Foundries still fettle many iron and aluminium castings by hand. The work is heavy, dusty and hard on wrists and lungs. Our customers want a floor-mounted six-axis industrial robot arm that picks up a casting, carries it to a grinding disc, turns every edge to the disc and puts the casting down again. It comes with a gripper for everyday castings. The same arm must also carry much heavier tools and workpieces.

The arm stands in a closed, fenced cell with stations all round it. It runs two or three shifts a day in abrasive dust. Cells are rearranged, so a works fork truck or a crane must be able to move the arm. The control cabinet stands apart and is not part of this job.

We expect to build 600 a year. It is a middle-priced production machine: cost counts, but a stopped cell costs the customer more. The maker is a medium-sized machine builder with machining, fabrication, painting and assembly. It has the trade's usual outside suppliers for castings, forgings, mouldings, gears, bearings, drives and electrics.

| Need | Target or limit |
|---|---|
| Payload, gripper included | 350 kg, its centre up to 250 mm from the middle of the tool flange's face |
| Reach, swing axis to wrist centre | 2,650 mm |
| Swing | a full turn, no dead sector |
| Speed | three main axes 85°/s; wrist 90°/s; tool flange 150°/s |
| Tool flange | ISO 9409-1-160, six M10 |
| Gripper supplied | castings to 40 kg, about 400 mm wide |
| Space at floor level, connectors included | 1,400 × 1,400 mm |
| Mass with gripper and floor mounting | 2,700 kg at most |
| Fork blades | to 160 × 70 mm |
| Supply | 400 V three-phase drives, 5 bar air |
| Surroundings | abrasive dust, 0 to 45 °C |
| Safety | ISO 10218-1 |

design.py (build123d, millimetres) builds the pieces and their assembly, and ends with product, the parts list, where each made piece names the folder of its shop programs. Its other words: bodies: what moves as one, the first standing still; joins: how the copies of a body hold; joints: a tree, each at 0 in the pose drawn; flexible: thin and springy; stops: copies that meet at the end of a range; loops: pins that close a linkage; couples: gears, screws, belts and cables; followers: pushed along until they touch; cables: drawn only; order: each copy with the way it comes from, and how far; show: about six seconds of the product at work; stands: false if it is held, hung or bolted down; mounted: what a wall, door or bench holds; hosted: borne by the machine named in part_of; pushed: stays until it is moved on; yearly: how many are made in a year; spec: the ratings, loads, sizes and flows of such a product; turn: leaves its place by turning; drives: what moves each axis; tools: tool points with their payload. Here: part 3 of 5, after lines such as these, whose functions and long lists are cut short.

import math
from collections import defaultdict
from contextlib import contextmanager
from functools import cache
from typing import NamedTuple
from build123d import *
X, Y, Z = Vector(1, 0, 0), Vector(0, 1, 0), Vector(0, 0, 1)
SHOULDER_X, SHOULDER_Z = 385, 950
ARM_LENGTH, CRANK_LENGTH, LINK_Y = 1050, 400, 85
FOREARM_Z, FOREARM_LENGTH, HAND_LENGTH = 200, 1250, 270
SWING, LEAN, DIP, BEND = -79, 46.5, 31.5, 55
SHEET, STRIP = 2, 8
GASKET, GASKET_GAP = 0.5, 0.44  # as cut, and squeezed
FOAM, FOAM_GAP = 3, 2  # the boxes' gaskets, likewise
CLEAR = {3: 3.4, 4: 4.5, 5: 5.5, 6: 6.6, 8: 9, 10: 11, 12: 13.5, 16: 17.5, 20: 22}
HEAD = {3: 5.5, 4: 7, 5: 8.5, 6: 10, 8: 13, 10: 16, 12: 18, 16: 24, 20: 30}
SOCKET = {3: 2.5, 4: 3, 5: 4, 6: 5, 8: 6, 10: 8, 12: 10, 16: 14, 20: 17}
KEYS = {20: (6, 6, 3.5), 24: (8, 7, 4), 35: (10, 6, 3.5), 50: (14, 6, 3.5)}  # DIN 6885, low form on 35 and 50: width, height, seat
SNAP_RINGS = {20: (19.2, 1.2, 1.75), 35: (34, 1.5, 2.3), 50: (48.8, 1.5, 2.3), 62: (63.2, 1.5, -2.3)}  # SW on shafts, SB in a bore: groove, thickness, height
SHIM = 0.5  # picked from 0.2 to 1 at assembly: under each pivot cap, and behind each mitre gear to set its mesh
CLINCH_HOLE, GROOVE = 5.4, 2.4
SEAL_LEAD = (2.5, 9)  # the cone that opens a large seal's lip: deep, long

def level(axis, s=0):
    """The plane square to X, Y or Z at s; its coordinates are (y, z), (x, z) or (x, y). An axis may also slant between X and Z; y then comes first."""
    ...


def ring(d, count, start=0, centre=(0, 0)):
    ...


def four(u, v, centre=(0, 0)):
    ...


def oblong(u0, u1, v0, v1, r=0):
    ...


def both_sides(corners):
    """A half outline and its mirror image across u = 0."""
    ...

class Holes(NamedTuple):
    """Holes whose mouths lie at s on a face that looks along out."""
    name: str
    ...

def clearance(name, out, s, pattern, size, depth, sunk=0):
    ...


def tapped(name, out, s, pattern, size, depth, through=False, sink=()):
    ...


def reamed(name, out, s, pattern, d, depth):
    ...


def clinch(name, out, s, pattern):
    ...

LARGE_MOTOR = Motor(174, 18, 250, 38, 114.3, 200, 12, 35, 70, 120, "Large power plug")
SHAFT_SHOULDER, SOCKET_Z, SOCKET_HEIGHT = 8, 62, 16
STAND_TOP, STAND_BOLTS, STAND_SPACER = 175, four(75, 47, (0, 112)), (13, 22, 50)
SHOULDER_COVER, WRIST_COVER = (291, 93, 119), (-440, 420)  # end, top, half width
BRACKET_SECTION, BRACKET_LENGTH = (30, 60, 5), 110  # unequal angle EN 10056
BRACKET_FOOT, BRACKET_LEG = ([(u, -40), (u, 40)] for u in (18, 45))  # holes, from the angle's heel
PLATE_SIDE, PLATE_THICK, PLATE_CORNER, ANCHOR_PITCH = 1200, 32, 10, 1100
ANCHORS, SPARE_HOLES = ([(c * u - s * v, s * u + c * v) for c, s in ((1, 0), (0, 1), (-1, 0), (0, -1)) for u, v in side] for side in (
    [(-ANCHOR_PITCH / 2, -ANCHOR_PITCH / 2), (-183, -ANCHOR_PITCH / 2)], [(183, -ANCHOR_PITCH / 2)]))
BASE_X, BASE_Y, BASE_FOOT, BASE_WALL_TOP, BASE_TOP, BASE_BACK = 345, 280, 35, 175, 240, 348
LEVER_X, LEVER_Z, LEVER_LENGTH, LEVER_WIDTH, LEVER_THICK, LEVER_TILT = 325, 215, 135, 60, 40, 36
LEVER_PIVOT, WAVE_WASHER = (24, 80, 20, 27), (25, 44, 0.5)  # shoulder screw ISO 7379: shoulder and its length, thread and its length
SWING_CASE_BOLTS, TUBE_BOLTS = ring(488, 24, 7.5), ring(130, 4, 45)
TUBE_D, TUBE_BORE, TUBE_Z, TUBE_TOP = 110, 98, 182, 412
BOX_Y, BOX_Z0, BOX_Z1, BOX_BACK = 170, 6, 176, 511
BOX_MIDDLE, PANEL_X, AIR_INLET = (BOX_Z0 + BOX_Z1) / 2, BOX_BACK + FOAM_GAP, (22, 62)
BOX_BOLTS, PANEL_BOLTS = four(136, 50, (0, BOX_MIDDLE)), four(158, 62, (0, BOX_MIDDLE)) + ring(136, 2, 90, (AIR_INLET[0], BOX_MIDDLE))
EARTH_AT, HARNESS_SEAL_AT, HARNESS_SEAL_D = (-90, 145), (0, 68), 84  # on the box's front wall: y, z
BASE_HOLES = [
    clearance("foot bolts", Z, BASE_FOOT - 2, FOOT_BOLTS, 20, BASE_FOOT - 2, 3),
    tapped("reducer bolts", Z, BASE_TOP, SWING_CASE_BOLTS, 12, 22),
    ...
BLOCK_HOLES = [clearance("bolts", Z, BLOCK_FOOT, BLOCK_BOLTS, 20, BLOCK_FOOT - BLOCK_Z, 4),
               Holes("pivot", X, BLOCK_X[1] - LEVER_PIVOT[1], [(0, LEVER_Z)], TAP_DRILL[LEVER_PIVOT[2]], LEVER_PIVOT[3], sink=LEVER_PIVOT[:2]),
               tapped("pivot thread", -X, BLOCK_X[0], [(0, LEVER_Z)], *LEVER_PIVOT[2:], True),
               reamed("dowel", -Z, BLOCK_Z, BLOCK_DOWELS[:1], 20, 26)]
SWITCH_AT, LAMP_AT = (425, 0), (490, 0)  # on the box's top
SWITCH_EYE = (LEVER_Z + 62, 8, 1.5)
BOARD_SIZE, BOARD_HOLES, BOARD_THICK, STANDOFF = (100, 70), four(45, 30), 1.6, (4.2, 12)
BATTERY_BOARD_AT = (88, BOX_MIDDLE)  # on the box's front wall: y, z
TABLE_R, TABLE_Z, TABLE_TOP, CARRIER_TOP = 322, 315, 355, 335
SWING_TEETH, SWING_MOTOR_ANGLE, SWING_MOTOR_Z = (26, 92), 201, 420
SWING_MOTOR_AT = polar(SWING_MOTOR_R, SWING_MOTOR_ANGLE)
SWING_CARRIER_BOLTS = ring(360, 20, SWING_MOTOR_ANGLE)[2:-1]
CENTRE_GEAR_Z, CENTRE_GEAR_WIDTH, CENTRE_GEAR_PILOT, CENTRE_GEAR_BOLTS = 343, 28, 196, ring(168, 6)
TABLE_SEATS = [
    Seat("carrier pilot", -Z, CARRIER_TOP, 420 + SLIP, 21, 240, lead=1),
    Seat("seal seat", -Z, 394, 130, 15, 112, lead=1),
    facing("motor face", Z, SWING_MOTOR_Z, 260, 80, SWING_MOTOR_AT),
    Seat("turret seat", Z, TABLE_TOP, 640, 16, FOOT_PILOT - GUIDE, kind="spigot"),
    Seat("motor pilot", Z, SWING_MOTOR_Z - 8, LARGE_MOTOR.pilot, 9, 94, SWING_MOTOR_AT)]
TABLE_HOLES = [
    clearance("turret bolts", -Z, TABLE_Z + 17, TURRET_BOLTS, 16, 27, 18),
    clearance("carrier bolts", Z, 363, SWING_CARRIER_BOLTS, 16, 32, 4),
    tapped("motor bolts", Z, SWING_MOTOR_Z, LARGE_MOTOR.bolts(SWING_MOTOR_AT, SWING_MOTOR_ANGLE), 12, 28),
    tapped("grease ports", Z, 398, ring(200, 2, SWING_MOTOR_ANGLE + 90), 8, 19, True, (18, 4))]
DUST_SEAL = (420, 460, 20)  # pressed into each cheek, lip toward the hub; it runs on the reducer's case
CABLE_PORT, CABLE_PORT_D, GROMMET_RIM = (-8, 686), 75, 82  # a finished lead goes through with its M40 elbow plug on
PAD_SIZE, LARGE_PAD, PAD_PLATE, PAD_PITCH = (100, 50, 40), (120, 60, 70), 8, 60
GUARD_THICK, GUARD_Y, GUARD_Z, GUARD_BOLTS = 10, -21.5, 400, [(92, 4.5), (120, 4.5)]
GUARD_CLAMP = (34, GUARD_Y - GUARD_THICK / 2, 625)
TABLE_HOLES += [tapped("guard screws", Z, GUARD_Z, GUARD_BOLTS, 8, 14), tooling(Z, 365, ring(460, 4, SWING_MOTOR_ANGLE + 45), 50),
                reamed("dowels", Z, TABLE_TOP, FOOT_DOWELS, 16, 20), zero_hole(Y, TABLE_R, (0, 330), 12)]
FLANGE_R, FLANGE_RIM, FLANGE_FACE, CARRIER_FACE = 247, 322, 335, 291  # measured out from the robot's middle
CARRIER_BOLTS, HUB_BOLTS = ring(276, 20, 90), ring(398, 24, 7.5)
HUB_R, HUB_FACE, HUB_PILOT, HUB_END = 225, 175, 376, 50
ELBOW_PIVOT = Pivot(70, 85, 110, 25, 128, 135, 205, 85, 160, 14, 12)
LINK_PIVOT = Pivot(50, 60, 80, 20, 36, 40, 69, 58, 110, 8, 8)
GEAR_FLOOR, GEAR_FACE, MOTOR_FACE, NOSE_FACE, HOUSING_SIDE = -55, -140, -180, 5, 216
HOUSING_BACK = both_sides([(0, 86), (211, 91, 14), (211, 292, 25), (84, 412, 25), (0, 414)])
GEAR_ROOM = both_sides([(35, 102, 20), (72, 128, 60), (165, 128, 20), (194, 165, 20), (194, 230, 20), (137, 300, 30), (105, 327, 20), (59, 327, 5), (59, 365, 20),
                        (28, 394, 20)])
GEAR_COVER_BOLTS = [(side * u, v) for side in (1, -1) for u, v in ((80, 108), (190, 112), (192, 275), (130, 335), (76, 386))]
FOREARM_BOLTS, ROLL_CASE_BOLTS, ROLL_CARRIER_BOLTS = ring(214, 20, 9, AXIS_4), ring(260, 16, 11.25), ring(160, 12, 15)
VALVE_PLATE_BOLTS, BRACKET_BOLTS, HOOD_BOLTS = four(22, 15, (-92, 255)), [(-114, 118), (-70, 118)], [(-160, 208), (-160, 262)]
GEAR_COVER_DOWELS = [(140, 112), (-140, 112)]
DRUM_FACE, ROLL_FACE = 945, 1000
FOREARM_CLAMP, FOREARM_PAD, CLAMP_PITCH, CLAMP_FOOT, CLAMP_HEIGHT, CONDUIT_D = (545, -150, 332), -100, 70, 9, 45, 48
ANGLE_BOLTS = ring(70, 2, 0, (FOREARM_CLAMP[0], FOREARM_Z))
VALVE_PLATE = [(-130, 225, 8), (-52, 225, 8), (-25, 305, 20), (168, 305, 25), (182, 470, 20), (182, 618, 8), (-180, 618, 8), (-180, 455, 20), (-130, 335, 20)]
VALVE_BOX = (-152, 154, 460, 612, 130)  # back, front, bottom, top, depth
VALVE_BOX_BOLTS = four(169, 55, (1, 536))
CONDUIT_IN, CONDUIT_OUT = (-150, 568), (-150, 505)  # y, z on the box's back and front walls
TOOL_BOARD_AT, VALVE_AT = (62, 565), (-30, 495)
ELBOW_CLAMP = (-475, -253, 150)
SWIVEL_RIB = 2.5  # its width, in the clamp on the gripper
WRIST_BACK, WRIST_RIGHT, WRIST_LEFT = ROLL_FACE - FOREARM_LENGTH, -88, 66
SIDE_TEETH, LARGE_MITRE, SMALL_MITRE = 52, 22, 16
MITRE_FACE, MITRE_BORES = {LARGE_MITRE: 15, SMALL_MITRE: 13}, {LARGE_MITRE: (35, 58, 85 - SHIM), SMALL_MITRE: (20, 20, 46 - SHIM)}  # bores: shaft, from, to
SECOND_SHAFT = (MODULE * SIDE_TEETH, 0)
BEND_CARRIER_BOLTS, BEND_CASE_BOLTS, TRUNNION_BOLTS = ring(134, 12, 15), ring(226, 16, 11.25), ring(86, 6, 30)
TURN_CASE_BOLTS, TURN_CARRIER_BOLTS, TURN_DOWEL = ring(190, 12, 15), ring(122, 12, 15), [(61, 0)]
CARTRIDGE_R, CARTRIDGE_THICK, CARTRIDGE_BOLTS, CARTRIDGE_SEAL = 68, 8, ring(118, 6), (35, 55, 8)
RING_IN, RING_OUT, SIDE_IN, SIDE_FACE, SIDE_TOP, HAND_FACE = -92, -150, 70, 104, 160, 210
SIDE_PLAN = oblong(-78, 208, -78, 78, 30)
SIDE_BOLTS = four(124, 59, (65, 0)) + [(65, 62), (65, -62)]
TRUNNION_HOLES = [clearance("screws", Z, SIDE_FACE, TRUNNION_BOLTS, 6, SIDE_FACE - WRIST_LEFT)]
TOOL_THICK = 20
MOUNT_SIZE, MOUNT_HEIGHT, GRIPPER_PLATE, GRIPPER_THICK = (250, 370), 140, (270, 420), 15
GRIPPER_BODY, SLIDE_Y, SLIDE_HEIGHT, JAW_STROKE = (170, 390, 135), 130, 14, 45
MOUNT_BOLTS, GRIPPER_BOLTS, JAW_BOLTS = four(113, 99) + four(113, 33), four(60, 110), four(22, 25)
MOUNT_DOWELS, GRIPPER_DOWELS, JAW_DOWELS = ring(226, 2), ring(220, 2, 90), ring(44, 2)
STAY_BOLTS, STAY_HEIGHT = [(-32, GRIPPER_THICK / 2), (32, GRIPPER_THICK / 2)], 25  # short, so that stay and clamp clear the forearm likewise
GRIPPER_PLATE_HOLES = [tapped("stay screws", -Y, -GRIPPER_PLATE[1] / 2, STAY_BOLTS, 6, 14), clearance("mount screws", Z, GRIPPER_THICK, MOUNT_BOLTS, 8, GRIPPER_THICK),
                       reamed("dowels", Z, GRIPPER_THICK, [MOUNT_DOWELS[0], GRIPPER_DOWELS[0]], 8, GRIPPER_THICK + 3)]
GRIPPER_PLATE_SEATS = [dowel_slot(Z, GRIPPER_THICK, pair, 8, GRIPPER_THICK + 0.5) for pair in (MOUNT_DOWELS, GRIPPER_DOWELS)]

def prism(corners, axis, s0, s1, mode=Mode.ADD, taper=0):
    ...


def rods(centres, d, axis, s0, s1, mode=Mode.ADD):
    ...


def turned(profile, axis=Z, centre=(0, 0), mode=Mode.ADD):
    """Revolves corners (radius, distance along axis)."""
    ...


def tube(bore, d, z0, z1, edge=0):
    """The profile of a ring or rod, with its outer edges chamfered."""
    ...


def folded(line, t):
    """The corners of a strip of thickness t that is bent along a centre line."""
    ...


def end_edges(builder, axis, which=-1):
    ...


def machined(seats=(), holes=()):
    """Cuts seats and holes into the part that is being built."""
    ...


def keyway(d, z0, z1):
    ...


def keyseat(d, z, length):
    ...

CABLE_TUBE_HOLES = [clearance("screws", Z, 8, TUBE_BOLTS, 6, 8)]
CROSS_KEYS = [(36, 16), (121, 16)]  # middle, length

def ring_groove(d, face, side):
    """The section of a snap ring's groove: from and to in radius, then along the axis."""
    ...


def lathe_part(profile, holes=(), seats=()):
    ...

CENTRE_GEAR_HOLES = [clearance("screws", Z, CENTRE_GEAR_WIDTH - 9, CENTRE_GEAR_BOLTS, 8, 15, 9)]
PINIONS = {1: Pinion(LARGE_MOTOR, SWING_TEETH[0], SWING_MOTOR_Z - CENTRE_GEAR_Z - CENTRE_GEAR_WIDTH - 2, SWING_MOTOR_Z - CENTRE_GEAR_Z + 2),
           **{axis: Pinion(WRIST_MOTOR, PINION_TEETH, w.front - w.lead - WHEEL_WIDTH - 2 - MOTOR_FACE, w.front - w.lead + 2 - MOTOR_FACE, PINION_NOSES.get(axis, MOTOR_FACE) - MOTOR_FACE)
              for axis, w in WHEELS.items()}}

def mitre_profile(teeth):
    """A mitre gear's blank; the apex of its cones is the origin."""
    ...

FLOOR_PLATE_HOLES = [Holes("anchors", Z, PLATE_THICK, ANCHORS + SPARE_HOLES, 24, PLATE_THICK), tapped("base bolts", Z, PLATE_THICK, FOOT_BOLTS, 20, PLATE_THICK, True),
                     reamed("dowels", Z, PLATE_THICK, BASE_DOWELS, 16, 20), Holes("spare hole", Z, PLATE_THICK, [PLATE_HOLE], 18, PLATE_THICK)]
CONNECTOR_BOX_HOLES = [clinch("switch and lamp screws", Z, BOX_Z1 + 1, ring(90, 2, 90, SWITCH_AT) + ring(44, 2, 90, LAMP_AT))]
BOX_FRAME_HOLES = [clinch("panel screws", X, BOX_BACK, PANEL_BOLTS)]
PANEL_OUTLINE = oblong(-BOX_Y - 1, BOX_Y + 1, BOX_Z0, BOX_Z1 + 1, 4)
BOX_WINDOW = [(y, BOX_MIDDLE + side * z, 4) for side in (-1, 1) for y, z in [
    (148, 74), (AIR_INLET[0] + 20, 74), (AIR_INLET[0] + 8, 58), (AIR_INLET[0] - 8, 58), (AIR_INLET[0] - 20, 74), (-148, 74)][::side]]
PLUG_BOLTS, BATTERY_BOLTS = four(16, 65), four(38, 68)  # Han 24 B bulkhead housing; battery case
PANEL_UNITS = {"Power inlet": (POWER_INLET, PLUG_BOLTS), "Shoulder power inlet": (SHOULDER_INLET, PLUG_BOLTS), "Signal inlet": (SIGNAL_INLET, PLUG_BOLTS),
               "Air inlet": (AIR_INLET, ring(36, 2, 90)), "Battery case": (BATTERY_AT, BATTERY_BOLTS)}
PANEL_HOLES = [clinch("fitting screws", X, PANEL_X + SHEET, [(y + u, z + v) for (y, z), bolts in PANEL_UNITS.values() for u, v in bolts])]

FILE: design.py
def hood(half_line, axis, s0, s1):
    """A cover folded over a motor, open below for air, with an end wall bent down from its top at s1. Its corner seams are left unwelded"""
    way, top, flat = math.copysign(1, s1 - s0), half_line[-1][1], half_line[-1][0] - 6
    prism(folded(both_sides(half_line), SHEET), axis, s0, s1 - 3 * way)
    prism(folded([(s1 - 30 * way, top), (s1, top), (s1, top - 30)], SHEET), X if axis.Y else Y, -flat, flat)


COVER_BRACKET_HOLES = [clearance("foot screws", Y, BRACKET_SECTION[2], BRACKET_FOOT, 6, BRACKET_SECTION[2]),
                       tapped("cover screws", -X, 0, BRACKET_LEG, 5, BRACKET_SECTION[2], True)]


@cache
def make_cover_bracket():
    foot, leg, t = BRACKET_SECTION
    with BuildPart() as part:
        prism([(0, 0), (foot, 0), (foot, t), (t, t), (t, leg), (0, leg)], Z, -BRACKET_LENGTH / 2, BRACKET_LENGTH / 2)
        machined(holes=COVER_BRACKET_HOLES)
    return part.part


@cache
def make_shoulder_cover():
    """y runs out from the shoulder flange."""
    end, top, half = SHOULDER_COVER
    with BuildPart() as part:
        hood([(half, -96), (half, 58), (58, top)], Y, 19, end)
        prism(both_sides([(95, -108, 6), (half, -85, 6), (half, 57), (60, top - 3)]), Y, end - 1, end + 1)
        rods(BRACKET_LEG, CLEAR[5], X, -half - 2, half + 2, Mode.SUBTRACT)
    return part.part


@cache
def make_wrist_motor_cover():
    (end, top), side = WRIST_COVER, HOUSING_SIDE + 1
    with BuildPart() as part:
        hood([(side, 112), (side, 296), (88, top)], X, GEAR_FACE - 5, end)
        prism(both_sides([(side, 112, 6), (side, 295), (90, top - 3)]), X, end - 1, end + 1)
        rods(HOOD_BOLTS, CLEAR[6], Y, -side - 2, side + 2, Mode.SUBTRACT)
    return part.part


CABLE_GUARD_HOLES = [tapped("clamp screws", -Y, GUARD_CLAMP[1], ring(CLAMP_PITCH, 2, 90, GUARD_CLAMP[::2]), 8, GUARD_THICK, True),
                     clearance("foot screws", -Z, GUARD_Z, GUARD_BOLTS, 8, GUARD_THICK)]


@cache
def make_cable_guard():
    """Keeps the harness out of the crank's way."""
    half = GUARD_THICK / 2
    with BuildPart() as part:
        prism(folded([(GUARD_Y + 44, GUARD_Z + half), (GUARD_Y, GUARD_Z + half), (GUARD_Y, 450)], GUARD_THICK), X, 80, 132)
        prism([(80, 440), (132, 440), (175, 560, 30), (175, 790, 10), (85, 790, 20), (10, 690, 20), (10, 560, 20), (80, 520, 10)], Y, GUARD_Y - half, GUARD_Y + half)
        machined(holes=CABLE_GUARD_HOLES)
    return part.part


TOOL_BOARD_BOLTS = [(TOOL_BOARD_AT[0] + u, TOOL_BOARD_AT[1] + v) for u, v in BOARD_HOLES]
VALVE_PLATE_HOLES = [tapped("box screws", Y, -HOUSING_SIDE, VALVE_BOX_BOLTS, 6, STRIP, True), tapped("valve screws", Y, -HOUSING_SIDE, ring(40, 2, 0, VALVE_AT), 4, STRIP, True),
                     Holes("standoffs", Y, -HOUSING_SIDE, TOOL_BOARD_BOLTS, STANDOFF[0], STRIP)]


@cache
def make_valve_plate():
    span = (Y, -HOUSING_SIDE - STRIP, -HOUSING_SIDE)
    with BuildPart() as part:
        prism(VALVE_PLATE, *span)
        rods(VALVE_PLATE_BOLTS, CLEAR[10], *span, Mode.SUBTRACT)
        machined(holes=VALVE_PLATE_HOLES)
    return part.part


FITTING_BOLTS = four(27, 27)
VALVE_BOX_HOLES = [clinch("fitting screws", out, x, [(at[0] + u, at[1] + v) for u, v in FITTING_BOLTS])
                   for out, x, at in ((-X, VALVE_BOX[0] - 1, CONDUIT_IN), (X, VALVE_BOX[1] + 1, CONDUIT_OUT))]


@cache
def make_valve_box_end():
    back, front, _, _, depth = VALVE_BOX
    with BuildPart() as part:
        prism([(back + 1, 0), (front - 1, 0), (front - 1, depth, SHEET), (back + 1, depth, SHEET)], Z, -SHEET / 2, SHEET / 2)
    return part.part


@cache
def make_valve_box():
    (back, front, bottom, top, depth), foot = VALVE_BOX, FOAM_GAP + 1 - HOUSING_SIDE
    lid = foot + depth
    with BuildPart() as part:
        prism(folded([(back - 26, foot), (back, foot), (back, lid), (front, lid), (front, foot), (front + 26, foot)], SHEET), Z, bottom - 1, top + 1)
        rods([CONDUIT_IN], 50, X, back - 2, back + 2, Mode.SUBTRACT)
        rods([CONDUIT_OUT], 50, X, front - 2, front + 2, Mode.SUBTRACT)
        rods(VALVE_BOX_BOLTS, CLEAR[6], Y, foot - 2, foot + 2, Mode.SUBTRACT)
        machined(holes=VALVE_BOX_HOLES)
    return part.part


CONDUIT_BRACKET_HOLES = [tapped("clamp screws", -Y, ELBOW_CLAMP[1], ring(CLAMP_PITCH, 2, 90, ELBOW_CLAMP[::2]), 8, STRIP, True)]


@cache
def make_conduit_bracket():
    near, far = -HOUSING_SIDE - STRIP / 2, ELBOW_CLAMP[1] + STRIP / 2
    with BuildPart() as part:
        prism(folded([(-52, near), (-138, near), (-182, far), (ELBOW_CLAMP[0] - 30, far)], STRIP), Z, 100, 200)
        rods(BRACKET_BOLTS, CLEAR[10], Y, near - 5, near + 5, Mode.SUBTRACT)
        prism(oblong(-425, -230, 125, 175, 15), Y, far - 5, far + 5, Mode.SUBTRACT)
        machined(holes=CONDUIT_BRACKET_HOLES)
    return part.part


CONDUIT_ANGLE_HOLES = [tapped("clamp screws", Z, FOREARM_CLAMP[2], ring(CLAMP_PITCH, 2, 0, FOREARM_CLAMP[:2]), 8, STRIP, True)]


@cache
def make_conduit_angle():
    (x, y, z), leg = FOREARM_CLAMP, FOREARM_PAD - STRIP / 2
    with BuildPart() as part:
        prism(folded([(leg, FOREARM_Z - 20), (leg, z - STRIP / 2), (y - 25, z - STRIP / 2)], STRIP), X, x - 55, x + 55)
        rods(ANGLE_BOLTS, CLEAR[8], Y, leg - 5, leg + 5, Mode.SUBTRACT)
        machined(holes=CONDUIT_ANGLE_HOLES)
    return part.part


STAY_Y = -GRIPPER_PLATE[1] / 2 - STRIP
CONDUIT_STAY_HOLES = [tapped("clamp screws", -Y, STAY_Y, ring(CLAMP_PITCH, 2, 90, (0, -STAY_HEIGHT)), 8, STRIP, True),
                      clearance("screws", -Y, STAY_Y, STAY_BOLTS, 6, STRIP)]


@cache
def make_conduit_stay():
    with BuildPart() as part:
        prism(oblong(-42, 42, -STAY_HEIGHT - 47, 47 - STAY_HEIGHT, 6), Y, STAY_Y, STAY_Y + STRIP)
        machined(holes=CONDUIT_STAY_HOLES)
    return part.part


@cache
def make_gripper_plate():
    with BuildPart() as part:
        with BuildSketch():
            RectangleRounded(*GRIPPER_PLATE, 30)
        extrude(amount=GRIPPER_THICK)
        rods(GRIPPER_BOLTS, CLEAR[12], Z, 0, GRIPPER_THICK, Mode.SUBTRACT)
        machined(GRIPPER_PLATE_SEATS, GRIPPER_PLATE_HOLES)
    return part.part


class Gasket(NamedTuple):
    """Closes a grease room under a cast cover, or an electric box"""
    rim: list
    window: list
    holes: dict  # centres by diameter
    thick: float = GASKET


GASKETS = {"Gear gasket": Gasket(HOUSING_BACK, GEAR_ROOM, {CLEAR[10]: GEAR_COVER_BOLTS + GEAR_COVER_DOWELS}),
           "Side gasket": Gasket(SIDE_PLAN, [(u + SECOND_SHAFT[0] / 2, v, r) for u, v, r in both_sides([(0, -30, 3), (19, -71, 55), (136, -71, 70), (136, 71, 70), (19, 71, 55), (0, 30, 3)])],
                                 {CLEAR[6]: SIDE_BOLTS}),
           "Panel gasket": Gasket(PANEL_OUTLINE, BOX_WINDOW, {CLEAR[4]: PANEL_BOLTS}, FOAM),
           "Valve box gasket": Gasket(*(oblong(VALVE_BOX[0] - u, VALVE_BOX[1] + u, VALVE_BOX[2] - v, VALVE_BOX[3] + v, 6) for u, v in ((26, 5), (-8, -8))),
                                      {CLEAR[6]: VALVE_BOX_BOLTS}, FOAM)}


@cache
def make_gasket(name):
    g = GASKETS[name]
    with BuildPart() as part:
        prism(g.rim, Z, -g.thick / 2, g.thick / 2)
        prism(g.window, Z, -g.thick, g.thick, Mode.SUBTRACT)
        for d, centres in g.holes.items():
            rods(centres, d, Z, -g.thick, g.thick, Mode.SUBTRACT)
    return part.part


@cache
def make_board():
    with BuildPart() as part:
        with BuildSketch():
            Rectangle(*BOARD_SIZE)
            with Locations(*BOARD_HOLES):
                Circle(1.6, mode=Mode.SUBTRACT)
        extrude(amount=BOARD_THICK)
    return part.part


# ================================================================ bought pieces, drawn to their outside sizes
def octagon(across):
    return ring(across / math.cos(math.pi / 8), 8, 22.5)


def hexagon(across):
    return ring(across / math.cos(math.pi / 6), 6)


@cache
def make_screw(size, length):
    with BuildPart() as part:
        r = HEAD[size] / 2
        turned([(0, -length), (size / 2 - 0.5, -length), (size / 2, 0.5 - length), (size / 2, 0), (r, 0), (r, 0.9 * size), (r - 0.1 * size, size), (0, size)])
        prism(hexagon(SOCKET[size]), Z, 0.45 * size, size, Mode.SUBTRACT)
    return part.part


@cache
def make_ring(bore, d, width):
    """A washer, dowel, spacer or ring of a bearing."""
    return lathe_part(tube(bore, d, 0, width))


@cache
def make_snap_ring(d):
    with BuildPart() as part:
        turned(oblong(*ring_groove(d, 0, 1)[:2], 0, SNAP_RINGS[d][1]))
        prism(oblong(-d, 0, -1.5, 1.5), Z, -1, 3, Mode.SUBTRACT)
    return part.part


@cache
def make_shoulder_screw():
    """z = 0 is the end of its shoulder."""
    d, length, size, thread = LEVER_PIVOT
    with BuildPart() as part:
        turned(tube(0, size, -thread, 1, 1))
        turned(tube(0, d - 0.05, 0, length))
        turned(tube(0, 1.5 * d, length, length + 16, 0.5))
        prism(hexagon(12), Z, length + 8, length + 16, Mode.SUBTRACT)
    return part.part


@cache
def make_eyebolt():
    with BuildPart() as part:
        turned([(0, -30), (9, -30), (10, -29), (10, 0), (20, 0), (20, 7), (12, 14), (0, 14)])
        with Locations(Plane((0, 0, 35), z_dir=Y)):
            Torus(28, 8)
    return part.part


@cache
def make_race(size, which):
    bore, d, width = BEARINGS[size][:3]
    split = round(bore + (d - bore) * (0.32 if size == "6004" else 0.45)) / 2 + 0.2 * (which == "outer")
    seat, cone = (bore if which == "inner" else d) / 2, width / 8 if size.startswith("3") else 0
    balls = [(split, width / 2 - 1.5), (split + 1.5, width / 2), (split, width / 2 + 1.5)] * (size == "6808")
    return lathe_part([(seat, 0), (split - cone, 0), *balls, (split + cone, width), (seat, width)])


@cache
def make_lip_seal(bore, d, width):
    r, big = bore / 2, d / 2
    return lathe_part([(r + 2, 0), (big, 0), (big, width), (big - 2.5, width), (big - 2.5, 3), (r + 4, 3), (r + 3, width - 2), (r, width - 2), (r, width - 5)])


@cache
def make_v_ring(shaft, section, width):
    """z runs from its back to the face that its lip wipes. It is drawn into both; free, it is 9% smaller than its shaft"""
    r, top, root, grip = shaft / 2, shaft / 2 + section, width - 0.6 * section, 0.12 * section
    return lathe_part([(r - grip, 0), (top, 0), (top, root), (r + 0.3 * section, root), (top, width - 0.2 * section), (top, width + 0.5), (r + 0.1 * section, root + 0.2 * section),
                       (r - grip, root + 0.2 * section)])


@cache
def make_o_ring(bore, cord):
    with BuildPart() as part:
        Torus((bore + cord) / 2, cord / 2)
    return part.part


def face_groove(bore, z0, z1):
    """For a 3 mm O-ring: GROOVE deep, it squeezes the ring by 20% and is filled to 74%."""
    turned(tube(bore - 1, bore + 7, *sorted((z0, z1))), mode=Mode.SUBTRACT)


@cache
def make_screw_plug(size):
    with BuildPart() as part:
        turned([(0, -size), (size / 2 - 0.6, -size), (size / 2, 0.6 - size), (size / 2, 0), (0, 0)])
        prism(hexagon(size / 2), Z, -0.4 * size, 0, Mode.SUBTRACT)
    return part.part


@cache
def make_clinch_nut():
    return lathe_part([(2, -0.9), (CLINCH_HOLE / 2, -0.9), (CLINCH_HOLE / 2, 0), (3.95, 0), (3.95, 2), (2, 2)])


@cache
def make_key(d, length):
    with BuildPart() as part:
        with BuildSketch(level(X, d / 2 - KEYS[d][2])):
            SlotOverall(length, KEYS[d][0], rotation=90)
        extrude(amount=KEYS[d][1])
    return part.part


PLUGS = {"Large power plug": (46, 34, 50, 16, 48), "Power plug": (28, 20, 30, 12, 34), "Encoder plug": (20, 14, 22, 7, 34)}  # body, insert, outlet length, cable, height
BEARINGS = {"6004": (20, 42, 12, 69, ""), "6007": (35, 62, 14, 150, "sealed ball bearing 6007-2RS"), "6010": (50, 80, 16, 260, "sealed ball bearing 6010-2RS-C4"),
            "6808": (40, 52, 7, 34, "ball bearing 6808-C4"), "6820": (100, 125, 13, 310, "ball bearing 6820"), "6024": (120, 180, 28, 2050, "sealed ball bearing 6024-2RS-C4"),
            "NU204": (20, 47, 14, 110, "cylindrical roller bearing NU204-C3"), "NU1007": (35, 62, 14, 160, "cylindrical roller bearing NU1007"),
            "32010": (50, 80, 20, 370, "tapered roller bearing 32010"), "32014": (70, 110, 25, 840, "tapered roller bearing 32014")}  # bore, outside, width, grams, name
# each cable's place in the harness, seen from above in the cable tube
SLOTS = {(1, "Large power plug"): (-19, -21), (2, "Large power plug"): (0, -28.5), (3, "Large power plug"): (-16, 22), (4, "Power plug"): (0, 0), (5, "Power plug"): (0, 14),
         (6, "Power plug"): (0, -14), (1, "Encoder plug"): (-27, -6), (2, "Encoder plug"): (13, -29), (3, "Encoder plug"): (-4, 28), (4, "Encoder plug"): (-11, 0),
         (5, "Encoder plug"): (-11, 10), (6, "Encoder plug"): (-11, -8), "air": (12, -7), "tool": (12, 5)}
CABLE_SIZES = {"air": 10, "tool": 8, **{name: PLUGS[name[1]][3] for name in SLOTS if name[1] in PLUGS}}


def socket_z(m, plug):
    return SOCKET_Z if plug == m.plug else m.length + m.cap / 2


def socket(m, plug):
    (d, insert, *_), at, top = PLUGS[plug], [(0, socket_z(m, plug))], -m.square / 2 - SOCKET_HEIGHT
    rods(at, d, Y, top, 12 - m.square / 2)
    rods(at, insert, Y, top, top + 12, Mode.SUBTRACT)


@cache
def make_stator(m):
    with BuildPart() as part:
        prism([(*p, 12) for p in four(m.square / 2, m.square / 2)], Z, 0, m.flange)
        prism(octagon(m.square), Z, m.flange, m.length)
        turned(tube(0, m.pilot - 0.04, -5, 1, 0.5))
        socket(m, m.plug)
        r, gap, brake = m.shaft / 2 + 0.05, 0.27 * m.square, 0.36 * m.square
        turned([(0, -5), (r, -5), (r, 25), (gap, 25), (gap, m.length - 55), (brake, m.length - 55), (brake, m.length - 12), (r, m.length - 12), (r, m.length), (0, m.length)], mode=Mode.SUBTRACT)
        face_groove(m.seal, 0, GROOVE)
        rods(m.bolts(), CLEAR[m.screw], Z, 0, m.flange, Mode.SUBTRACT)
    return part.part


def rotor_holes(m):
    return [tapped("end screw", -Z, -m.reach, [(0, 0)], 8, 19)]


def motor_key(m):
    return -m.reach / 2 - 4, 0.8 * (m.reach - 10) - 8 * (m is LARGE_MOTOR)  # middle, length


@cache
def make_rotor(m):
    with BuildPart() as part:
        turned(tube(0, m.shaft, -m.reach, m.length + 18, 0.5))
        turned(tube(0, m.shaft + 8, -SHAFT_SHOULDER, -5.2))
        turned(tube(0, 0.54 * m.square - 2, 25.2, m.length - 55.2))
        keyseat(m.shaft, *motor_key(m))
        machined(holes=rotor_holes(m))
    return part.part


@cache
def make_brake(m):
    return lathe_part(tube(m.shaft + 2, 0.72 * m.square, m.length - 55, m.length - 12))


@cache
def make_encoder(m):
    with BuildPart() as part:
        prism(octagon(m.square - 12), Z, m.length, m.length + m.cap)
        chamfer(end_edges(part, Z), 6)
        socket(m, "Encoder plug")
        rods([(0, 0)], m.shaft + 2, Z, m.length, m.length + 20, Mode.SUBTRACT)
    return part.part


@cache
def make_plug(name):
    """An elbow plug: z out of its socket, the cable leaves along x."""
    d, insert, length, _, height = PLUGS[name]
    with BuildPart() as part:
        turned([(0, -11), (insert / 2, -11), (insert / 2, 0), (d / 2, 0), (d / 2, height, 4), (0, height)])
        rods([(0, height / 2)], insert, X, 0, length)
    return part.part


class Reducer(NamedTuple):
    """A cycloidal reducer with its main bearings and their seal: pin ring, output carrier, and input shaft with its discs."""
    name: str
    ratio: float
    case: list
    case_holes: Holes
    carrier: list
    carrier_holes: Holes
    input: list
    input_holes: list
    key: tuple  # shaft diameter, and a keyseat's middle and length if the input is a stub
    grams: tuple
    grooves: tuple  # for O-rings in its mounting faces: part, the ring's bore, the face, and the way that the face looks
    dowels: tuple = ()  # in the carrier


def seal_lead(d, z):
    return [(d / 2 - SEAL_LEAD[0], z), (d / 2, z + SEAL_LEAD[1])]


def case_profile(bore, pilot, d, z0, face, back, z1=None, in_seal=False):
    tail = [(pilot / 2, back), (pilot / 2, z1), (bore / 2, z1)] if z1 else [(bore / 2, back)]
    edge = seal_lead(d, face) if in_seal else [(d / 2, face)]
    return [(bore / 2, z0), (pilot / 2 - 1, z0), (pilot / 2 - 0.02, z0 + 1), (pilot / 2 - 0.02, face), *edge, (d / 2, back), *tail]


SWING_REDUCER = Reducer(
    "hollow cycloidal reducer with its input in two bearings, 520 across, ratio 51, 4900 N m", 51,
    case_profile(420.2, 456, 520, 205, BASE_TOP, 292, 312), clearance("case", Z, 292, SWING_CASE_BOLTS, 12, 52),
    [(80, 192), (209.98, 192), (209.98, CARRIER_TOP - 1), (209, CARRIER_TOP), (75, CARRIER_TOP), (75, 205), (80, 205)], tapped("carrier", Z, CARRIER_TOP, SWING_CARRIER_BOLTS, 16, 30),
    [(60, 230), (74.9, 230), (74.9, 335.2), (97.98, 335.2), (97.98, 347), (60, 347)], [tapped("gear", Z, 347, CENTRE_GEAR_BOLTS, 8, 11.8, True)], (), (38000, 110000, 6000),
    (("case", 460, BASE_TOP, -1),))
SHOULDER_REDUCER = Reducer(
    "cycloidal reducer, 420 across, ratio 241, 9000 N m, 22500 N m at starts and stops", 241,
    case_profile(338.2, HUB_PILOT, DUST_SEAL[0], 160, HUB_FACE, 225, 265, in_seal=True), clearance("case", Z, 225, HUB_BOLTS, 12, 50),
    tube(60, 337.96, 185, CARRIER_FACE, 1), tapped("carrier", Z, CARRIER_FACE, CARRIER_BOLTS, 16, 30),
    [(0, 160), (169, 160), (169, 184.9), (29.9, 184.9), (29.9, CARRIER_FACE + 0.1), (35, CARRIER_FACE + 0.1), (35, 327), (17.52, 327), (17.52, 264), (0, 264)],
    [], (35,), (28000, 62000, 16000), (("carrier", 240, CARRIER_FACE, 1),))
ROLL_REDUCER = Reducer(
    "sealed, grease-filled hollow cycloidal reducer, 284 across, ratio 91, 2000 N m", 91,
    case_profile(200.2, 236, 284, DRUM_FACE - 12, DRUM_FACE, ROLL_FACE), clearance("case", Z, ROLL_FACE, ROLL_CASE_BOLTS, 10, ROLL_FACE - DRUM_FACE),
    [(33, 926), (100, 926), (100, ROLL_FACE), (CARTRIDGE_R, ROLL_FACE), (CARTRIDGE_R, ROLL_FACE - 15), (33, ROLL_FACE - 15), (33, 965.1), (42, 965.1), (42, 944.9), (33, 944.9)],
    clearance("carrier", -Z, 926, ROLL_CARRIER_BOLTS, 12, 74),
    [(25.02, 911), (30, 905), (32.9, 905), (32.9, 945), (41.9, 945), (41.9, 965), (25.02, 965)], [], (50,), (12000, 14500, 1000),
    (("case", 240, DRUM_FACE, -1), ("carrier", 180, ROLL_FACE, 1)))
BEND_REDUCER = Reducer(
    "cycloidal reducer, 248 across, ratio 101, 2000 N m", 101,
    case_profile(170.2, 200, 248, 106, -RING_OUT, 166), clearance("case", Z, 166, BEND_CASE_BOLTS, 10, 16),
    [(30, 80), (48, 80), (48.98, 81), (48.98, -WRIST_RIGHT), *seal_lead(170, -WRIST_RIGHT), (85, 150), (23, 150), (23, -WRIST_RIGHT), (30, -WRIST_RIGHT)],
    clearance("carrier", Z, 137, BEND_CARRIER_BOLTS, 12, 49, 13),
    [(0, 59), (17.5, 59), (17.5, 85), (26, 85), (26, 87.9), (22.9, 87.9), (22.9, 150.1), (85, 150.1), (85, 165), (0, 165)],
    [tapped("end screw", -Z, 59, [(0, 0)], 8, 19), Holes("disc", Z, 165, ring(134, 12, 15 + 180 / LARGE_MITRE), 22, 15)], (35, 72, 20), (6500, 9500, 3200),
    (("case", 205, -RING_OUT, -1), ("carrier", 155, -WRIST_RIGHT, -1), ("case", 205, 166, 1)))
TURN_REDUCER = Reducer(
    "cycloidal reducer, 210 across, ratio 61, 1000 N m", 61,
    case_profile(148.2, 168, 210, 190, HAND_FACE, 235), clearance("case", Z, 235, TURN_CASE_BOLTS, 8, 25),
    [(15, 188), (74, 188), (74, 250), (30, 250), (30, 245), (0, 245), (0, 225), (45, 225), (45, 204.9), (15, 204.9)],
    tapped("carrier", Z, HAND_LENGTH - TOOL_THICK, TURN_CARRIER_BOLTS, 8, 16),
    [(0, 156), (10, 156), (10, 176), (14.9, 176), (14.9, 205), (44.9, 205), (44.9, 224.9), (0, 224.9)],
    [tapped("end screw", -Z, 156, [(0, 0)], 6, 16)], (20, 166, 16), (4200, 7200, 1200), (("case", 172, HAND_FACE, -1),),
    (reamed("dowel", Z, HAND_LENGTH - TOOL_THICK, TURN_DOWEL, 8, 10),))


def main_bearing(reducer, play=0):
    """Section of the angular-contact pair that holds the carrier in the case both ways"""
    r, z = min(reducer.case)[0], reducer.case_holes.s - 25
    return oblong(r - 1, r + 5 + play, z - 7 - play, z + 7 + play)


def grooved(reducer, which):
    for part, bore, z, out in reducer.grooves:
        if part == which:
            face_groove(bore, z, z - out * GROOVE)


@cache
def make_case(reducer):
    r = REDUCERS[reducer]
    with BuildPart() as part:
        turned(r.case)
        turned(main_bearing(r, 0.05), mode=Mode.SUBTRACT)
        machined(holes=[r.case_holes])
        grooved(r, "case")
    return part.part


@cache
def make_carrier(reducer):
    r = REDUCERS[reducer]
    with BuildPart() as part:
        turned(r.carrier)
        turned(main_bearing(r))
        machined(holes=[r.carrier_holes, *r.dowels])
        grooved(r, "carrier")
    return part.part


@cache
def make_input(reducer):
    r = REDUCERS[reducer]
    with BuildPart() as part:
        turned(r.input)
        machined(holes=r.input_holes)
        if len(r.key) == 1:
            keyway(r.key[0], 264, 1000)
        elif r.key:
            keyseat(*r.key)
    return part.part


REDUCERS = {"Swing": SWING_REDUCER, "Shoulder": SHOULDER_REDUCER, "Roll": ROLL_REDUCER, "Bend": BEND_REDUCER, "Turn": TURN_REDUCER}


@cache
def make_anchor():
    with BuildPart() as part:
        turned(tube(0, 20, -PLATE_THICK, 30, 1))
        turned(tube(0, 37, 0, 3))
        prism(hexagon(30), Z, 3, 21)
    return part.part


@cache
def make_grease_nipple():
    with BuildPart() as part:
        turned([(0, -6), (4, -6), (4, 5), (2.3, 7), (3.2, 10), (2, 13), (0, 13)])
        prism(hexagon(11), Z, 0, 4)
    return part.part


@cache
def make_buffer(d, height, stud):
    return lathe_part([(0, -13), (stud / 2, -13), (stud / 2, 0), (d / 2, 0), (d / 2, height, 4), (0, height)])


def pad_holes(size):
    return clearance("screws", Z, PAD_PLATE, ring(PAD_PITCH, 2), 8, PAD_PLATE, size[2] - PAD_PLATE)


@cache
def make_stop_pad(size):
    with BuildPart() as part:
        prism([(*p, 5) for p in four(size[0] / 2, size[1] / 2)], Z, 0, size[2])
        fillet(end_edges(part, Z), 3)
        machined(holes=[pad_holes(size)])
    return part.part


@cache
def make_harness_seal():
    """z = 0 is the inside of the box's wall."""
    r = HARNESS_SEAL_D / 2 + 0.3
    with BuildPart() as part:
        turned([(0, -6), (r + 4, -6, 2), (r + 4, 0), (r, 0), (r, 4), (r - 2, 8), (0, 8)])
        for name, slot in SLOTS.items():
            rods([slot], CABLE_SIZES[name], Z, -6, 8, Mode.SUBTRACT)
    return part.part


@cache
def make_hose_fitting():
    with BuildPart() as part:
        turned([(0, -8), (5, -8), (5, 0), (7, 0), (7, 21), (6, 22), (0, 22)])
        prism(hexagon(15), Z, 0, 7)
        turned([(0, -8), (3, -8), (3, 8), (4, 8), (4, 22), (0, 22)], mode=Mode.SUBTRACT)
    return part.part


@cache
def make_grommet():
    r = CABLE_PORT_D / 2 + 0.3
    return lathe_part([(13.1, -24, 3), (r - 2, -24), (r, -20), (r, 0), (GROMMET_RIM / 2, 0), (GROMMET_RIM / 2, 5, 2), (20, 9), (13.1, 9, 3)])


@cache
def make_harness_clip(bore, height):
    """Stands on its stud; the harness runs along x."""
    r = bore / 2 + 5
    with BuildPart() as part:
        rods([(0, height)], 2 * r, X, -10, 10)
        prism(oblong(-r - 12, r + 12, height - 5, height + 5, 2), X, -10, 10)
        turned(tube(0, 8, -12, height - r + 1, 0.5))
        prism(hexagon(13), Z, height - r - 8, height - r + 2)
        turned([(0, -11), (r - 1, -11), (r - 5, -6), (r - 5, 6), (r - 1, 11), (0, 11)], X, (0, height), Mode.SUBTRACT)
    return part.part


@cache
def make_earth_lug():
    with BuildPart() as part:
        rods([(0, 0)], 16, Z, 0, 1.5)
        prism(oblong(0, 14, -4, 4), Z, 0, 1.5)
        rods([(0, 4.5)], 8, X, 12, 26)
        rods([(0, 0)], 8.4, Z, 0, 1.5, Mode.SUBTRACT)
    return part.part


@cache
def make_panel_unit(flange, outside, inside, bolts):
    """A plug housing or battery case: width, height and depth of each of its parts."""
    with BuildPart() as part:
        for u, v, depth in (flange, outside, inside):
            prism([(*p, 4) for p in four(u / 2, v / 2)], Z, 0, depth)
        rods(bolts, CLEAR[4], Z, 0, flange[2], Mode.SUBTRACT)
    return part.part


def make_harness_plug():
    return make_panel_unit((44, 142, 4), (43, 120, 88), (34, 110, -15), tuple(PLUG_BOLTS))


def make_battery_case():
    return make_panel_unit((88, 148, 4), (80, 124, 14), (76, 120, -60), tuple(BATTERY_BOLTS))


@cache
def make_flanged_post(d, z0, z1, pitch):
    """An air inlet or signal lamp."""
    with BuildPart() as part:
        with BuildSketch():
            SlotOverall(pitch + 14, d + 6, rotation=90)
        extrude(amount=4)
        turned(tube(0, d, z0, z1, 2))
        rods(ring(pitch, 2, 90), CLEAR[4], Z, 0, 4, Mode.SUBTRACT)
    return part.part


@cache
def make_overtravel_switch():
    height, d, gap = SWITCH_EYE
    eye, face = [(0, height - BOX_Z1 - 1)], LEVER_X + LEVER_THICK + gap - SWITCH_AT[0]
    with BuildPart() as part:
        prism(four(20, 53), Z, 0, 4)
        prism([(-20, 0), (20, 0), (20, 128, 8), (-20, 128, 8)], Y, -35, 35)
        rods(eye, 18, X, face + 12, 0)
        rods(eye, d, X, face, 0)
        rods(ring(90, 2, 90), CLEAR[4], Z, 0, 4, Mode.SUBTRACT)
    return part.part


@cache
def make_conduit_clamp():
    with BuildPart() as part:
        prism([(*p, 6) for p in four(47, 20)], Z, 0, CLAMP_FOOT)
        prism(four(18, 16), Z, 0, 20)
        rods([(0, CLAMP_HEIGHT)], CONDUIT_D + 20, X, -20, 20)
        rods([(0, CLAMP_HEIGHT)], CONDUIT_D + 3, X, -20, 20, Mode.SUBTRACT)
        rods(ring(CLAMP_PITCH, 2), CLEAR[8], Z, 0, CLAMP_FOOT, Mode.SUBTRACT)
    return part.part

@cache
def make_swivel_clamp():
    with BuildPart() as part:
        add(make_conduit_clamp())
        turned(tube(CONDUIT_D, CONDUIT_D + 10, -SWIVEL_RIB / 2, SWIVEL_RIB / 2), X, (0, CLAMP_HEIGHT))
    return part.part


@cache
def make_conduit_fitting():
    with BuildPart() as part:
        prism([(*p, 6) for p in four(34, 34)], Z, 0, 4)
        turned(tube(0, CONDUIT_D + 14, 0, 36, 2))
        rods([(0, 0)], CONDUIT_D + 2, Z, 0, 36, Mode.SUBTRACT)
        rods(FITTING_BOLTS, CLEAR[4], Z, 0, 4, Mode.SUBTRACT)
    return part.part


@cache
def make_valve():
    with BuildPart() as part:
        prism(four(34, 20), Z, 0, 25)
        prism(oblong(-70, -34, -14, 14, 3), Z, 0, 25)
        rods(ring(40, 2), CLEAR[4], Z, 0, 25, Mode.SUBTRACT)
    return part.part


GRIPPER_HOLES = [tapped("mounting", -Z, 0, GRIPPER_BOLTS, 12, 24), reamed("dowels", -Z, 0, GRIPPER_DOWELS, 8, 10),
                 tapped("air ports", -Y, 30 - GRIPPER_BODY[1] / 2, ring(80, 2, 0, (0, 25)), 10, 11),
                 *(tapped("side screws", X * side, side * GRIPPER_BODY[0] / 2, [(y, 50) for y in range(-75, 76, 50)], 8, 15) for side in (1, -1))]
SLIDE_HOLES = [tapped("jaw", Z, SLIDE_HEIGHT, JAW_BOLTS, 10, 18), reamed("dowels", Z, SLIDE_HEIGHT, JAW_DOWELS, 8, 10)]
SLIDE_SECTION, SLIDE_LENGTH = both_sides([(48, -32), (48, -16), (35, -16), (35, SLIDE_HEIGHT)]), 90


@cache
def make_gripper_body():
    u, v, height = GRIPPER_BODY
    track = both_sides([(48.05, height - 32.05), (48.05, height - 15.95), (35.05, height - 15.95), (35.05, height + 1)])
    with BuildPart() as part:
        prism(both_sides([(v / 2 - 30, 0), (v / 2 - 30, 45), (v / 2, 60, 8), (v / 2, height, 8)]), X, -u / 2, u / 2)
        for side in (1, -1):
            prism(track, Y, (SLIDE_Y - SLIDE_LENGTH / 2 - JAW_STROKE) * side, (SLIDE_Y + SLIDE_LENGTH / 2) * side, Mode.SUBTRACT)
        machined(holes=GRIPPER_HOLES)
    return part.part


@cache
def make_gripper_slide():
    with BuildPart() as part:
        prism(SLIDE_SECTION, Y, -SLIDE_LENGTH / 2, SLIDE_LENGTH / 2)
        machined(holes=SLIDE_HOLES)
    return part.part


@cache
def make_dowel(d, length):
    return lathe_part(tube(0, d, 0, length, d / 10))


# ================================================================ where each copy goes, in the order of assembly
BASE = Pos(0, 0, PLATE_THICK)
TURRET = BASE * Rot(0, 0, 180 + SWING)
AXIS_2 = TURRET * Pos(SHOULDER_X, 0, SHOULDER_Z)
ARM, CRANK = AXIS_2 * Rot(0, LEAN, 0), AXIS_2 * Rot(0, DIP, 0)
LINK = CRANK * Pos(-CRANK_LENGTH, LINK_Y, 0) * Rot(0, LEAN - DIP, 0)
ELBOW = ARM * Pos(0, 0, ARM_LENGTH) * Rot(0, DIP - LEAN, 0)
WRIST = ELBOW * Pos(FOREARM_LENGTH, 0, FOREARM_Z)
HAND = WRIST * Rot(0, BEND, 0)
PLACES, BODIES, JOINS, JOINTS, COUPLES, STEPS, OUTLETS = defaultdict(list), defaultdict(list), [], [], [], [[]], {}


def at(frame, point=(0, 0, 0), z=Z, x=None):
    return frame * Plane(point, x or (Y if z.X else X), z).location


def spot(frame, point=(0, 0, 0)):
    return [round(c, 4) for c in (frame * Pos(point)).position]


def way(frame, direction=Z):
    return [round(c, 7) for c in (frame * Pos(direction)).position - frame.position]


def copy(name, body, place):
    PLACES[name].append(place)
    BODIES[body].append(f"{name}-{len(PLACES[name])}")
    return BODIES[body][-1]


def step(copies, frame, travel, direction=Z):
    STEPS[-1].append({"put": copies, "from": way(frame, direction), "travel": travel})


def put(name, body, place, travel, direction=Z, press=None):
    new = copy(name, body, place)
    step([new], place, travel, direction)
    if press:
        JOINS.append([new, press, "press"])
    return new


@contextmanager
def bench(name, frame, travel, direction=Z):
    """What is put inside this block is built aside, and goes in as one."""
    STEPS.append([])
    yield
    group = {"group": name, "steps": STEPS.pop()}
    STEPS[-1].append(group)
    step(["@" + name], frame, travel, direction)


def fill(name, body, frame, holes, travel, over=0, pick=slice(None)):
    step([copy(name, body, at(frame, p + holes.out * over, holes.out)) for p in holes.mouths[pick]], frame, travel, holes.out)


def screws(size, length, body, frame, holes, over=0, pick=slice(None), reach=5):
    """Screws whose heads bear over the mouths of these holes."""
    fill(f"Screw M{size}x{length}", body, frame, holes, length + reach + (holes.sink[1] if holes.sink else 0), over, pick)


def dowels(length, body, frame, holes, host):
    """Dowels that are pressed to the depth of these holes."""
    new = [copy(f"Dowel {holes.d}x{length}", body, at(frame, p - holes.out * holes.depth, holes.out)) for p in holes.mouths]
    JOINS.extend([dowel, host, "press"] for dowel in new)
    step(new, frame, 50, holes.out)


def snap_ring(d, face, side, body, frame, travel):
    """travel is along the frame's z."""
    step([copy(f"Snap ring {d}", body, at(frame, Z * face, Z * side))], frame, abs(travel), Z * math.copysign(1, travel))


def stop_pads(stops, body, frame):
    for stop in stops:
        place = frame * stop.seat().location
        put("Arm buffer" if stop.size == PAD_SIZE else "Large arm buffer", body, place, 40)
        screws(8, 20, body, place, pad_holes(stop.size))


def plugs(body, frame, *ports):
    for holes in ports:
        fill(f"Screw plug M{holes.d}", body, frame, holes, 30)


def clinch_nuts(body, frame, wall, sets):
    for holes in sets:
        nuts = [copy("Clinch nut", body, at(frame, p - holes.out * SHEET, -holes.out)) for p in holes.mouths]
        JOINS.extend([nut, wall, "press"] for nut in nuts)
        step(nuts, frame, 30, -holes.out)


def o_rings(r, place, case, carrier):
    """Sticks the O-rings into a reducer's grooves with grease; case and carrier are their bodies."""
    for part, bore, z, out in r.grooves:
        put(f"O-ring {bore}x3", case if part == "case" else carrier, place * Pos(0, 0, z - out * GROOVE / 2), 150, Z * out)


def bearing(size, place, inner, outer, travel, direction=Z):
    """inner and outer: the body, and the copy that the ring is tight on. Inner rings go on warmed, without force; a k5 seat is drawn at its nominal size"""
    rings = [copy(f"Bearing {size} {which}", body, place) for which, (body, _) in (("inner", inner), ("outer", outer))]
    JOINS.extend([new, seat, "press"] for new, (_, seat) in zip(rings, (inner, outer)) if seat)
    step(rings, place, travel, direction)


def key(d, z, length, body, place, shaft, out=0):
    new = copy(f"Key {KEYS[d][0]}x{length:g}", body, place * Pos(0, 0, z))
    JOINS.append([new, shaft, "press"])
    if out:
        STEPS[-1].append({"put": [new], "path": [way(place, X * 8), way(place, Z * out)]})
    else:
        step([new], place, 120, X)


def end_screw(size, washer, body, place):
    """A screw and large washer that hold a gear on its shaft's end; z points away from the shaft."""
    put(f"End washer {washer}", body, place, 90)
    put(f"Screw M{size}x{2 * size + 4}", body, place * Pos(0, 0, END_WASHERS[washer][2]), 90)


END_WASHERS = {15: (5.3, 15, 1.2), 26: (6.4, 26, 2), 30: (8.4, 30, 3), 41: (8.4, 41, 3)}
WASHER_M12 = (13, 24, 2.5)


def upcoming(name):
    return f"{name}-{len(PLACES[name]) + 1}"


def hinge(name, on, moves, frame, direction=Z, **more):
    JOINTS.append({"name": name, "type": "hinge", "on": on, "moves": moves, "at": spot(frame), "axis": way(frame, direction), **more})


def couple(follows, drive, ratio, *between, **more):
    COUPLES.append({"follows": follows, "drive": drive, "ratio": ratio, "between": list(between), **more})


def meshed(place, teeth, mate, mate_teeth):
    """place, turned about its axis until its teeth fall into the gaps of mate."""
    def toward(a, b):
        p = (a.inverse() * b * Pos(Z)).position
        return math.degrees(math.atan2(p.Y, p.X))
    sense = -1 if Vector(way(place)).dot(Vector(way(mate))) < -0.5 else 1
    return place * Rot(0, 0, toward(place, mate) + (sense * toward(mate, place) * mate_teeth - 180) / teeth)


def reducer(name, bodies, places):
    """Lays a reducer on the bench and gives it its O-rings; bodies and places are those of case, carrier and input."""
    parts = [copy(f"{name} reducer {part}", body, place) for part, body, place in zip(("case", "carrier", "input"), bodies, places)]
    step(parts, places[0], 50)
    o_rings(REDUCERS[name], places[0], *bodies[:2])
    return parts


def motor(axis, m, body, place, pinion_at=None):
    """Puts on the motor of that axis with its seal, key, pinion and plugs, but not its bolts; gives stator, rotor and pinion."""
    kind, spinning = "Large motor" if m is LARGE_MOTOR else "Wrist motor", f"rotor {axis}"
    shaft_at, pinion = pinion_at * Rot(180, 0, 0) if pinion_at else place, None
    put(f"O-ring {m.seal}x3", body, place * Pos(0, 0, GROOVE / 2), 60)
    with bench(f"motor {axis}", place, 420):
        parts = [copy(f"{kind} stator", body, place), copy(f"{kind} rotor", spinning, shaft_at), copy(f"{kind} brake", body, place), copy(f"{kind} encoder", body, place)]
        step(parts, place, 50)
        key(m.shaft, *motor_key(m), spinning, shaft_at, parts[1])
        if pinion_at:
            pinion = put(f"Pinion {axis}", spinning, pinion_at, 90)
            end_screw(8, PINIONS[axis].washer[0], spinning, pinion_at * Pos(0, 0, PINIONS[axis].washer[1]))
        for plug, host in zip((m.plug, "Encoder plug"), (parts[0], parts[3])):
            lead = PLUG_LEADS[axis][plug == "Encoder plug"]
            plug_at = at(place, (0, -m.square / 2 - SOCKET_HEIGHT, socket_z(m, plug)), -Y, lead)
            put(plug, body, plug_at, 30, press=host)  # held by its coupling nut
            OUTLETS[axis, plug] = (body, plug_at, (PLUGS[plug][2], 0, PLUGS[plug][4] / 2), -X)
    hinge(spinning, body, spinning, place, -Z)
    return parts[0], parts[1], pinion


PLUG_LEADS = {1: (Z, -Z), 2: (-X, -Z), 3: (X, -Z), 4: (Z, -Z), 5: (-X, -X), 6: (X, X)}  # where each plug's cable leaves, in its motor's frame


def motor_bolts(m, body, place, over=0, pick=slice(None)):
    screws(m.screw, 100 if over else 40 if m is LARGE_MOTOR else 25, body, place, clearance("", Z, m.flange, m.bolts(), m.screw, m.flange), over, pick, m.length + m.cap + 30)


def pivot_bearings(p, place, eye, body, pins):
    for side, pin in zip((1, -1), pins):
        bearing("32014" if p is ELBOW_PIVOT else "32010", at(place, Y * side * (p.eye - p.seal - p.width), Y * side), (body, pin), eye, 160)
        put("Elbow seal" if p is ELBOW_PIVOT else "Link seal", eye[0], at(place, Y * side * (p.eye - p.seal + 0.5), Y * side), 160, press=eye[1])  # lip outward: old grease can leave
        if p is LINK_PIVOT and side > 0:
            put("Link spacer", body, at(place, z=-Y), 160)


def link_pin(place, body, fork, cap):
    """The sleeve goes in first: it centres the eye, and backs the cones while the pin is pressed through them."""
    p = LINK_PIVOT
    put("Link sleeve", body, at(place, z=-Y), p.fork, press=fork)
    put("Link pin", body, at(place, z=Y), 2 * p.fork + 20, press=fork)
    put("Link shim", body, at(place, Y * (SHIM - p.fork), -Y), 30)
    for side in (1, -1):
        cap_at = at(place, Y * side * p.fork, Y * side)
        put(cap, body, cap_at, 30)
        put("Screw M16x35", body, cap_at * Pos(0, 0, p.cap_thick), 45)


def board(name, body, place, wall):
    """A board on clinch standoffs; place lies on the far face of the wall."""
    posts = [copy("Standoff", body, place * Pos(p)) for p in BOARD_HOLES]
    JOINS.extend([post, wall, "press"] for post in posts)
    step(posts, place, 30, -Z)
    put(name, body, place * Pos(0, 0, STANDOFF[1]), 60)
    screws(3, 6, body, place, Holes("", Z, STANDOFF[1] + BOARD_THICK, BOARD_HOLES, 3, 0))
    return place * Pos(0, 0, STANDOFF[1] + BOARD_THICK)


def flanged(name, body, place, bolts, size=4, length=10, flange=4):
    put(name, body, place, 60)
    screws(size, length, body, place, Holes("", Z, flange, bolts, size, 0))


def cross_shaft(n, body, frame, shaft_at):
    """A trunnion with its cross shaft, bearings and mitre gear; frame's z is the shaft's axis."""
    spinning, shaft = f"cross shaft {n}", upcoming("Cross shaft")
    with bench(spinning, frame, 120):
        holder = put("Trunnion", body, frame, 50)
        bearing("6004", frame * Pos(0, 0, 46), (spinning, shaft), (body, holder), 40, -Z)
        put("Bearing spacer", spinning, frame, 60)
        bearing("6004", frame * Pos(0, 0, 92), (spinning, shaft), (body, holder), 40)
        put("Cross shaft", spinning, shaft_at, 120)
        key(20, *CROSS_KEYS[1], spinning, shaft_at, shaft)
        gear = small_mitre(spinning, shaft_at, shaft, shaft_at, CROSS_KEYS[0])
    screws(6, 45, body, frame, TRUNNION_HOLES[0])  # flange sealant under the trunnion closes these holes; it is no piece
    hinge(spinning, body, spinning, frame)
    return gear


def mitre_gear(teeth, body, place, shaft, shaft_at, seat):
    """Shim, key and gear; seat: the key's middle and length in shaft_at."""
    d, _, end = MITRE_BORES[teeth]
    put(f"Mitre shim {d}", body, place * Pos(0, 0, end), 50, -Z)
    key(d, *seat, body, shaft_at, shaft, -60 * round(Vector(way(place)).dot(Vector(way(shaft_at)))))
    return put("Large mitre gear" if teeth == LARGE_MITRE else "Small mitre gear", body, place, 50, -Z, shaft)


def small_mitre(body, place, *keyed):
    gear = mitre_gear(SMALL_MITRE, body, place, *keyed)
    end_screw(6, 26, body, at(place, Z * mitre_profile(SMALL_MITRE)[0][1], -Z))
    return gear


# ---- floor plate, base and connector box
dowels(40, "base", Location(), FLOOR_PLATE_HOLES[2], put("Floor plate", "base", Location(), 50))
with bench("base", BASE, 100):
    put("Base", "base", BASE, 50)
    fill("Base harness clip", "base", BASE, BASE_HOLES[7], 200)
    plugs("base", BASE, *BASE_HOLES[4:6])
screws(20, 60, "base", BASE, BASE_HOLES[0])
fill("Eyebolt", "base", BASE, BASE_HOLES[9], 40)
for holes in BASE_HOLES[10:12]:
    screws(10, 20, "base", BASE, holes)
LEVER = at(BASE, (LEVER_X, 0, LEVER_Z))
dowels(50, "base", BASE, BASE_HOLES[14], "Base-1")
put("Stop block", "base", BASE, 100)
screws(20, 55, "base", BASE, BLOCK_HOLES[0])
put("Stop lever", "stop lever", LEVER, 80)
put("Wave washer", "base", at(LEVER, X * LEVER_THICK, X), 200, Y)
put("Lever pivot", "base", at(BASE, BLOCK_HOLES[1].mouths[0], X), 120)
hinge("stop lever", "base", "stop lever", LEVER, X, range=[-LEVER_TILT, LEVER_TILT], holds_by=["Wave washer-1", "Stop lever-1"])
with bench("connector box", BASE, 250, X):
    clinch_nuts("base", BASE, put("Connector box", "base", BASE, 50), CONNECTOR_BOX_HOLES)
    put("Box tray", "base", BASE, 200, -X)
    with bench("box frame", BASE, 50, X):
        clinch_nuts("base", BASE, put("Box frame", "base", BASE, 50), BOX_FRAME_HOLES)
    JOINS += [["Box tray-1", "Connector box-1", "weld"], ["Box frame-1", "Connector box-1", "weld"], ["Box frame-1", "Box tray-1", "weld"]]  # TIG, all round
    flanged("Overtravel switch", "base", at(BASE, (*SWITCH_AT, BOX_Z1 + 1)), ring(90, 2, 90))
    flanged("Signal lamp", "base", at(BASE, (*LAMP_AT, BOX_Z1 + 1)), ring(44, 2, 90))
    BATTERY_BOARD = board("Battery board", "base", at(BASE, (BASE_BACK, *BATTERY_BOARD_AT), X, Z), "Box tray-1")
screws(6, 12, "base", BASE, BASE_HOLES[3], SHEET, reach=170)
EARTH = at(BASE, (BASE_BACK + SHEET, *EARTH_AT), X, Y)  # box and base are bare under it
put("Earth lug", "base", EARTH, 180)
screws(8, 16, "base", BASE, BASE_HOLES[6], SHEET + 1.5, reach=170)
HARNESS_SEAL = at(BASE, (BASE_BACK + SHEET, *HARNESS_SEAL_AT), -X, -Z)
put("Harness seal", "base", HARNESS_SEAL, 180, -Z, "Box tray-1")
put("Panel gasket", "base", at(BASE, X * (BOX_BACK + FOAM_GAP / 2), X), 60)
with bench("connector panel", BASE, 120, X):
    clinch_nuts("base", BASE, put("Connector panel", "base", BASE, 50), PANEL_HOLES)
screws(4, 10, "base", BASE, BOX_FRAME_HOLES[0], FOAM_GAP + SHEET)
for unit, (centre, bolts) in PANEL_UNITS.items():
    flanged(unit, "base", at(BASE, (PANEL_X + SHEET, *centre), X), bolts)
fill("Anchor", "base", Location(), FLOOR_PLATE_HOLES[0], 260, pick=slice(len(ANCHORS)))

# ---- axis 1
# The tube's flange, and the carrier's face, which the pinion's way cuts into, are bedded in flange sealant, which is no piece
put("Cable tube", "base", at(BASE, Z * TUBE_Z), 100)
screws(6, 20, "base", at(BASE, Z * TUBE_Z), CABLE_TUBE_HOLES[0])
with bench("swing reducer", BASE, 260):
    reducer("Swing", ("base", "turret", "centre gear"), (BASE, TURRET, TURRET))
screws(12, 70, "base", BASE, SWING_REDUCER.case_holes)
CENTRE_GEAR_AT = at(TURRET, Z * CENTRE_GEAR_Z)
put("Centre gear", "centre gear", CENTRE_GEAR_AT, 100)
screws(8, 25, "centre gear", CENTRE_GEAR_AT, CENTRE_GEAR_HOLES[0])
with bench("turret", TURRET, 150):
    put("Swing table", "turret", TURRET, 50)
    put("Tube seal", "turret", at(TURRET, Z * TABLE_SEATS[1].s, -Z), 100, press="Swing table-1")
    fill("Grease nipple", "turret", TURRET, TABLE_HOLES[3], 100)
    dowels(40, "turret", TURRET, TABLE_HOLES[6], "Swing table-1")
    put("Turret", "turret", TURRET, 150)
    screws(16, 55, "turret", TURRET, TABLE_HOLES[0])
screws(16, 55, "turret", TURRET, TABLE_HOLES[1])
hinge("swing", "base", "turret", TURRET, range=[-180 - SWING, 180 - SWING])
hinge("centre gear", "turret", "centre gear", CENTRE_GEAR_AT)
MOTOR_1 = at(TURRET, (*SWING_MOTOR_AT, SWING_MOTOR_Z), Z, -Vector(SWING_MOTOR_AT))
MOTORS = {1: motor(1, LARGE_MOTOR, "turret", MOTOR_1, meshed(at(MOTOR_1, z=-Z), SWING_TEETH[0], CENTRE_GEAR_AT, SWING_TEETH[1]))}
motor_bolts(LARGE_MOTOR, "turret", MOTOR_1, pick=slice(0, 4, 3))
STAND = MOTOR_1 * Rot(0, 0, 180) * Pos(0, 0, STAND_SPACER[2])
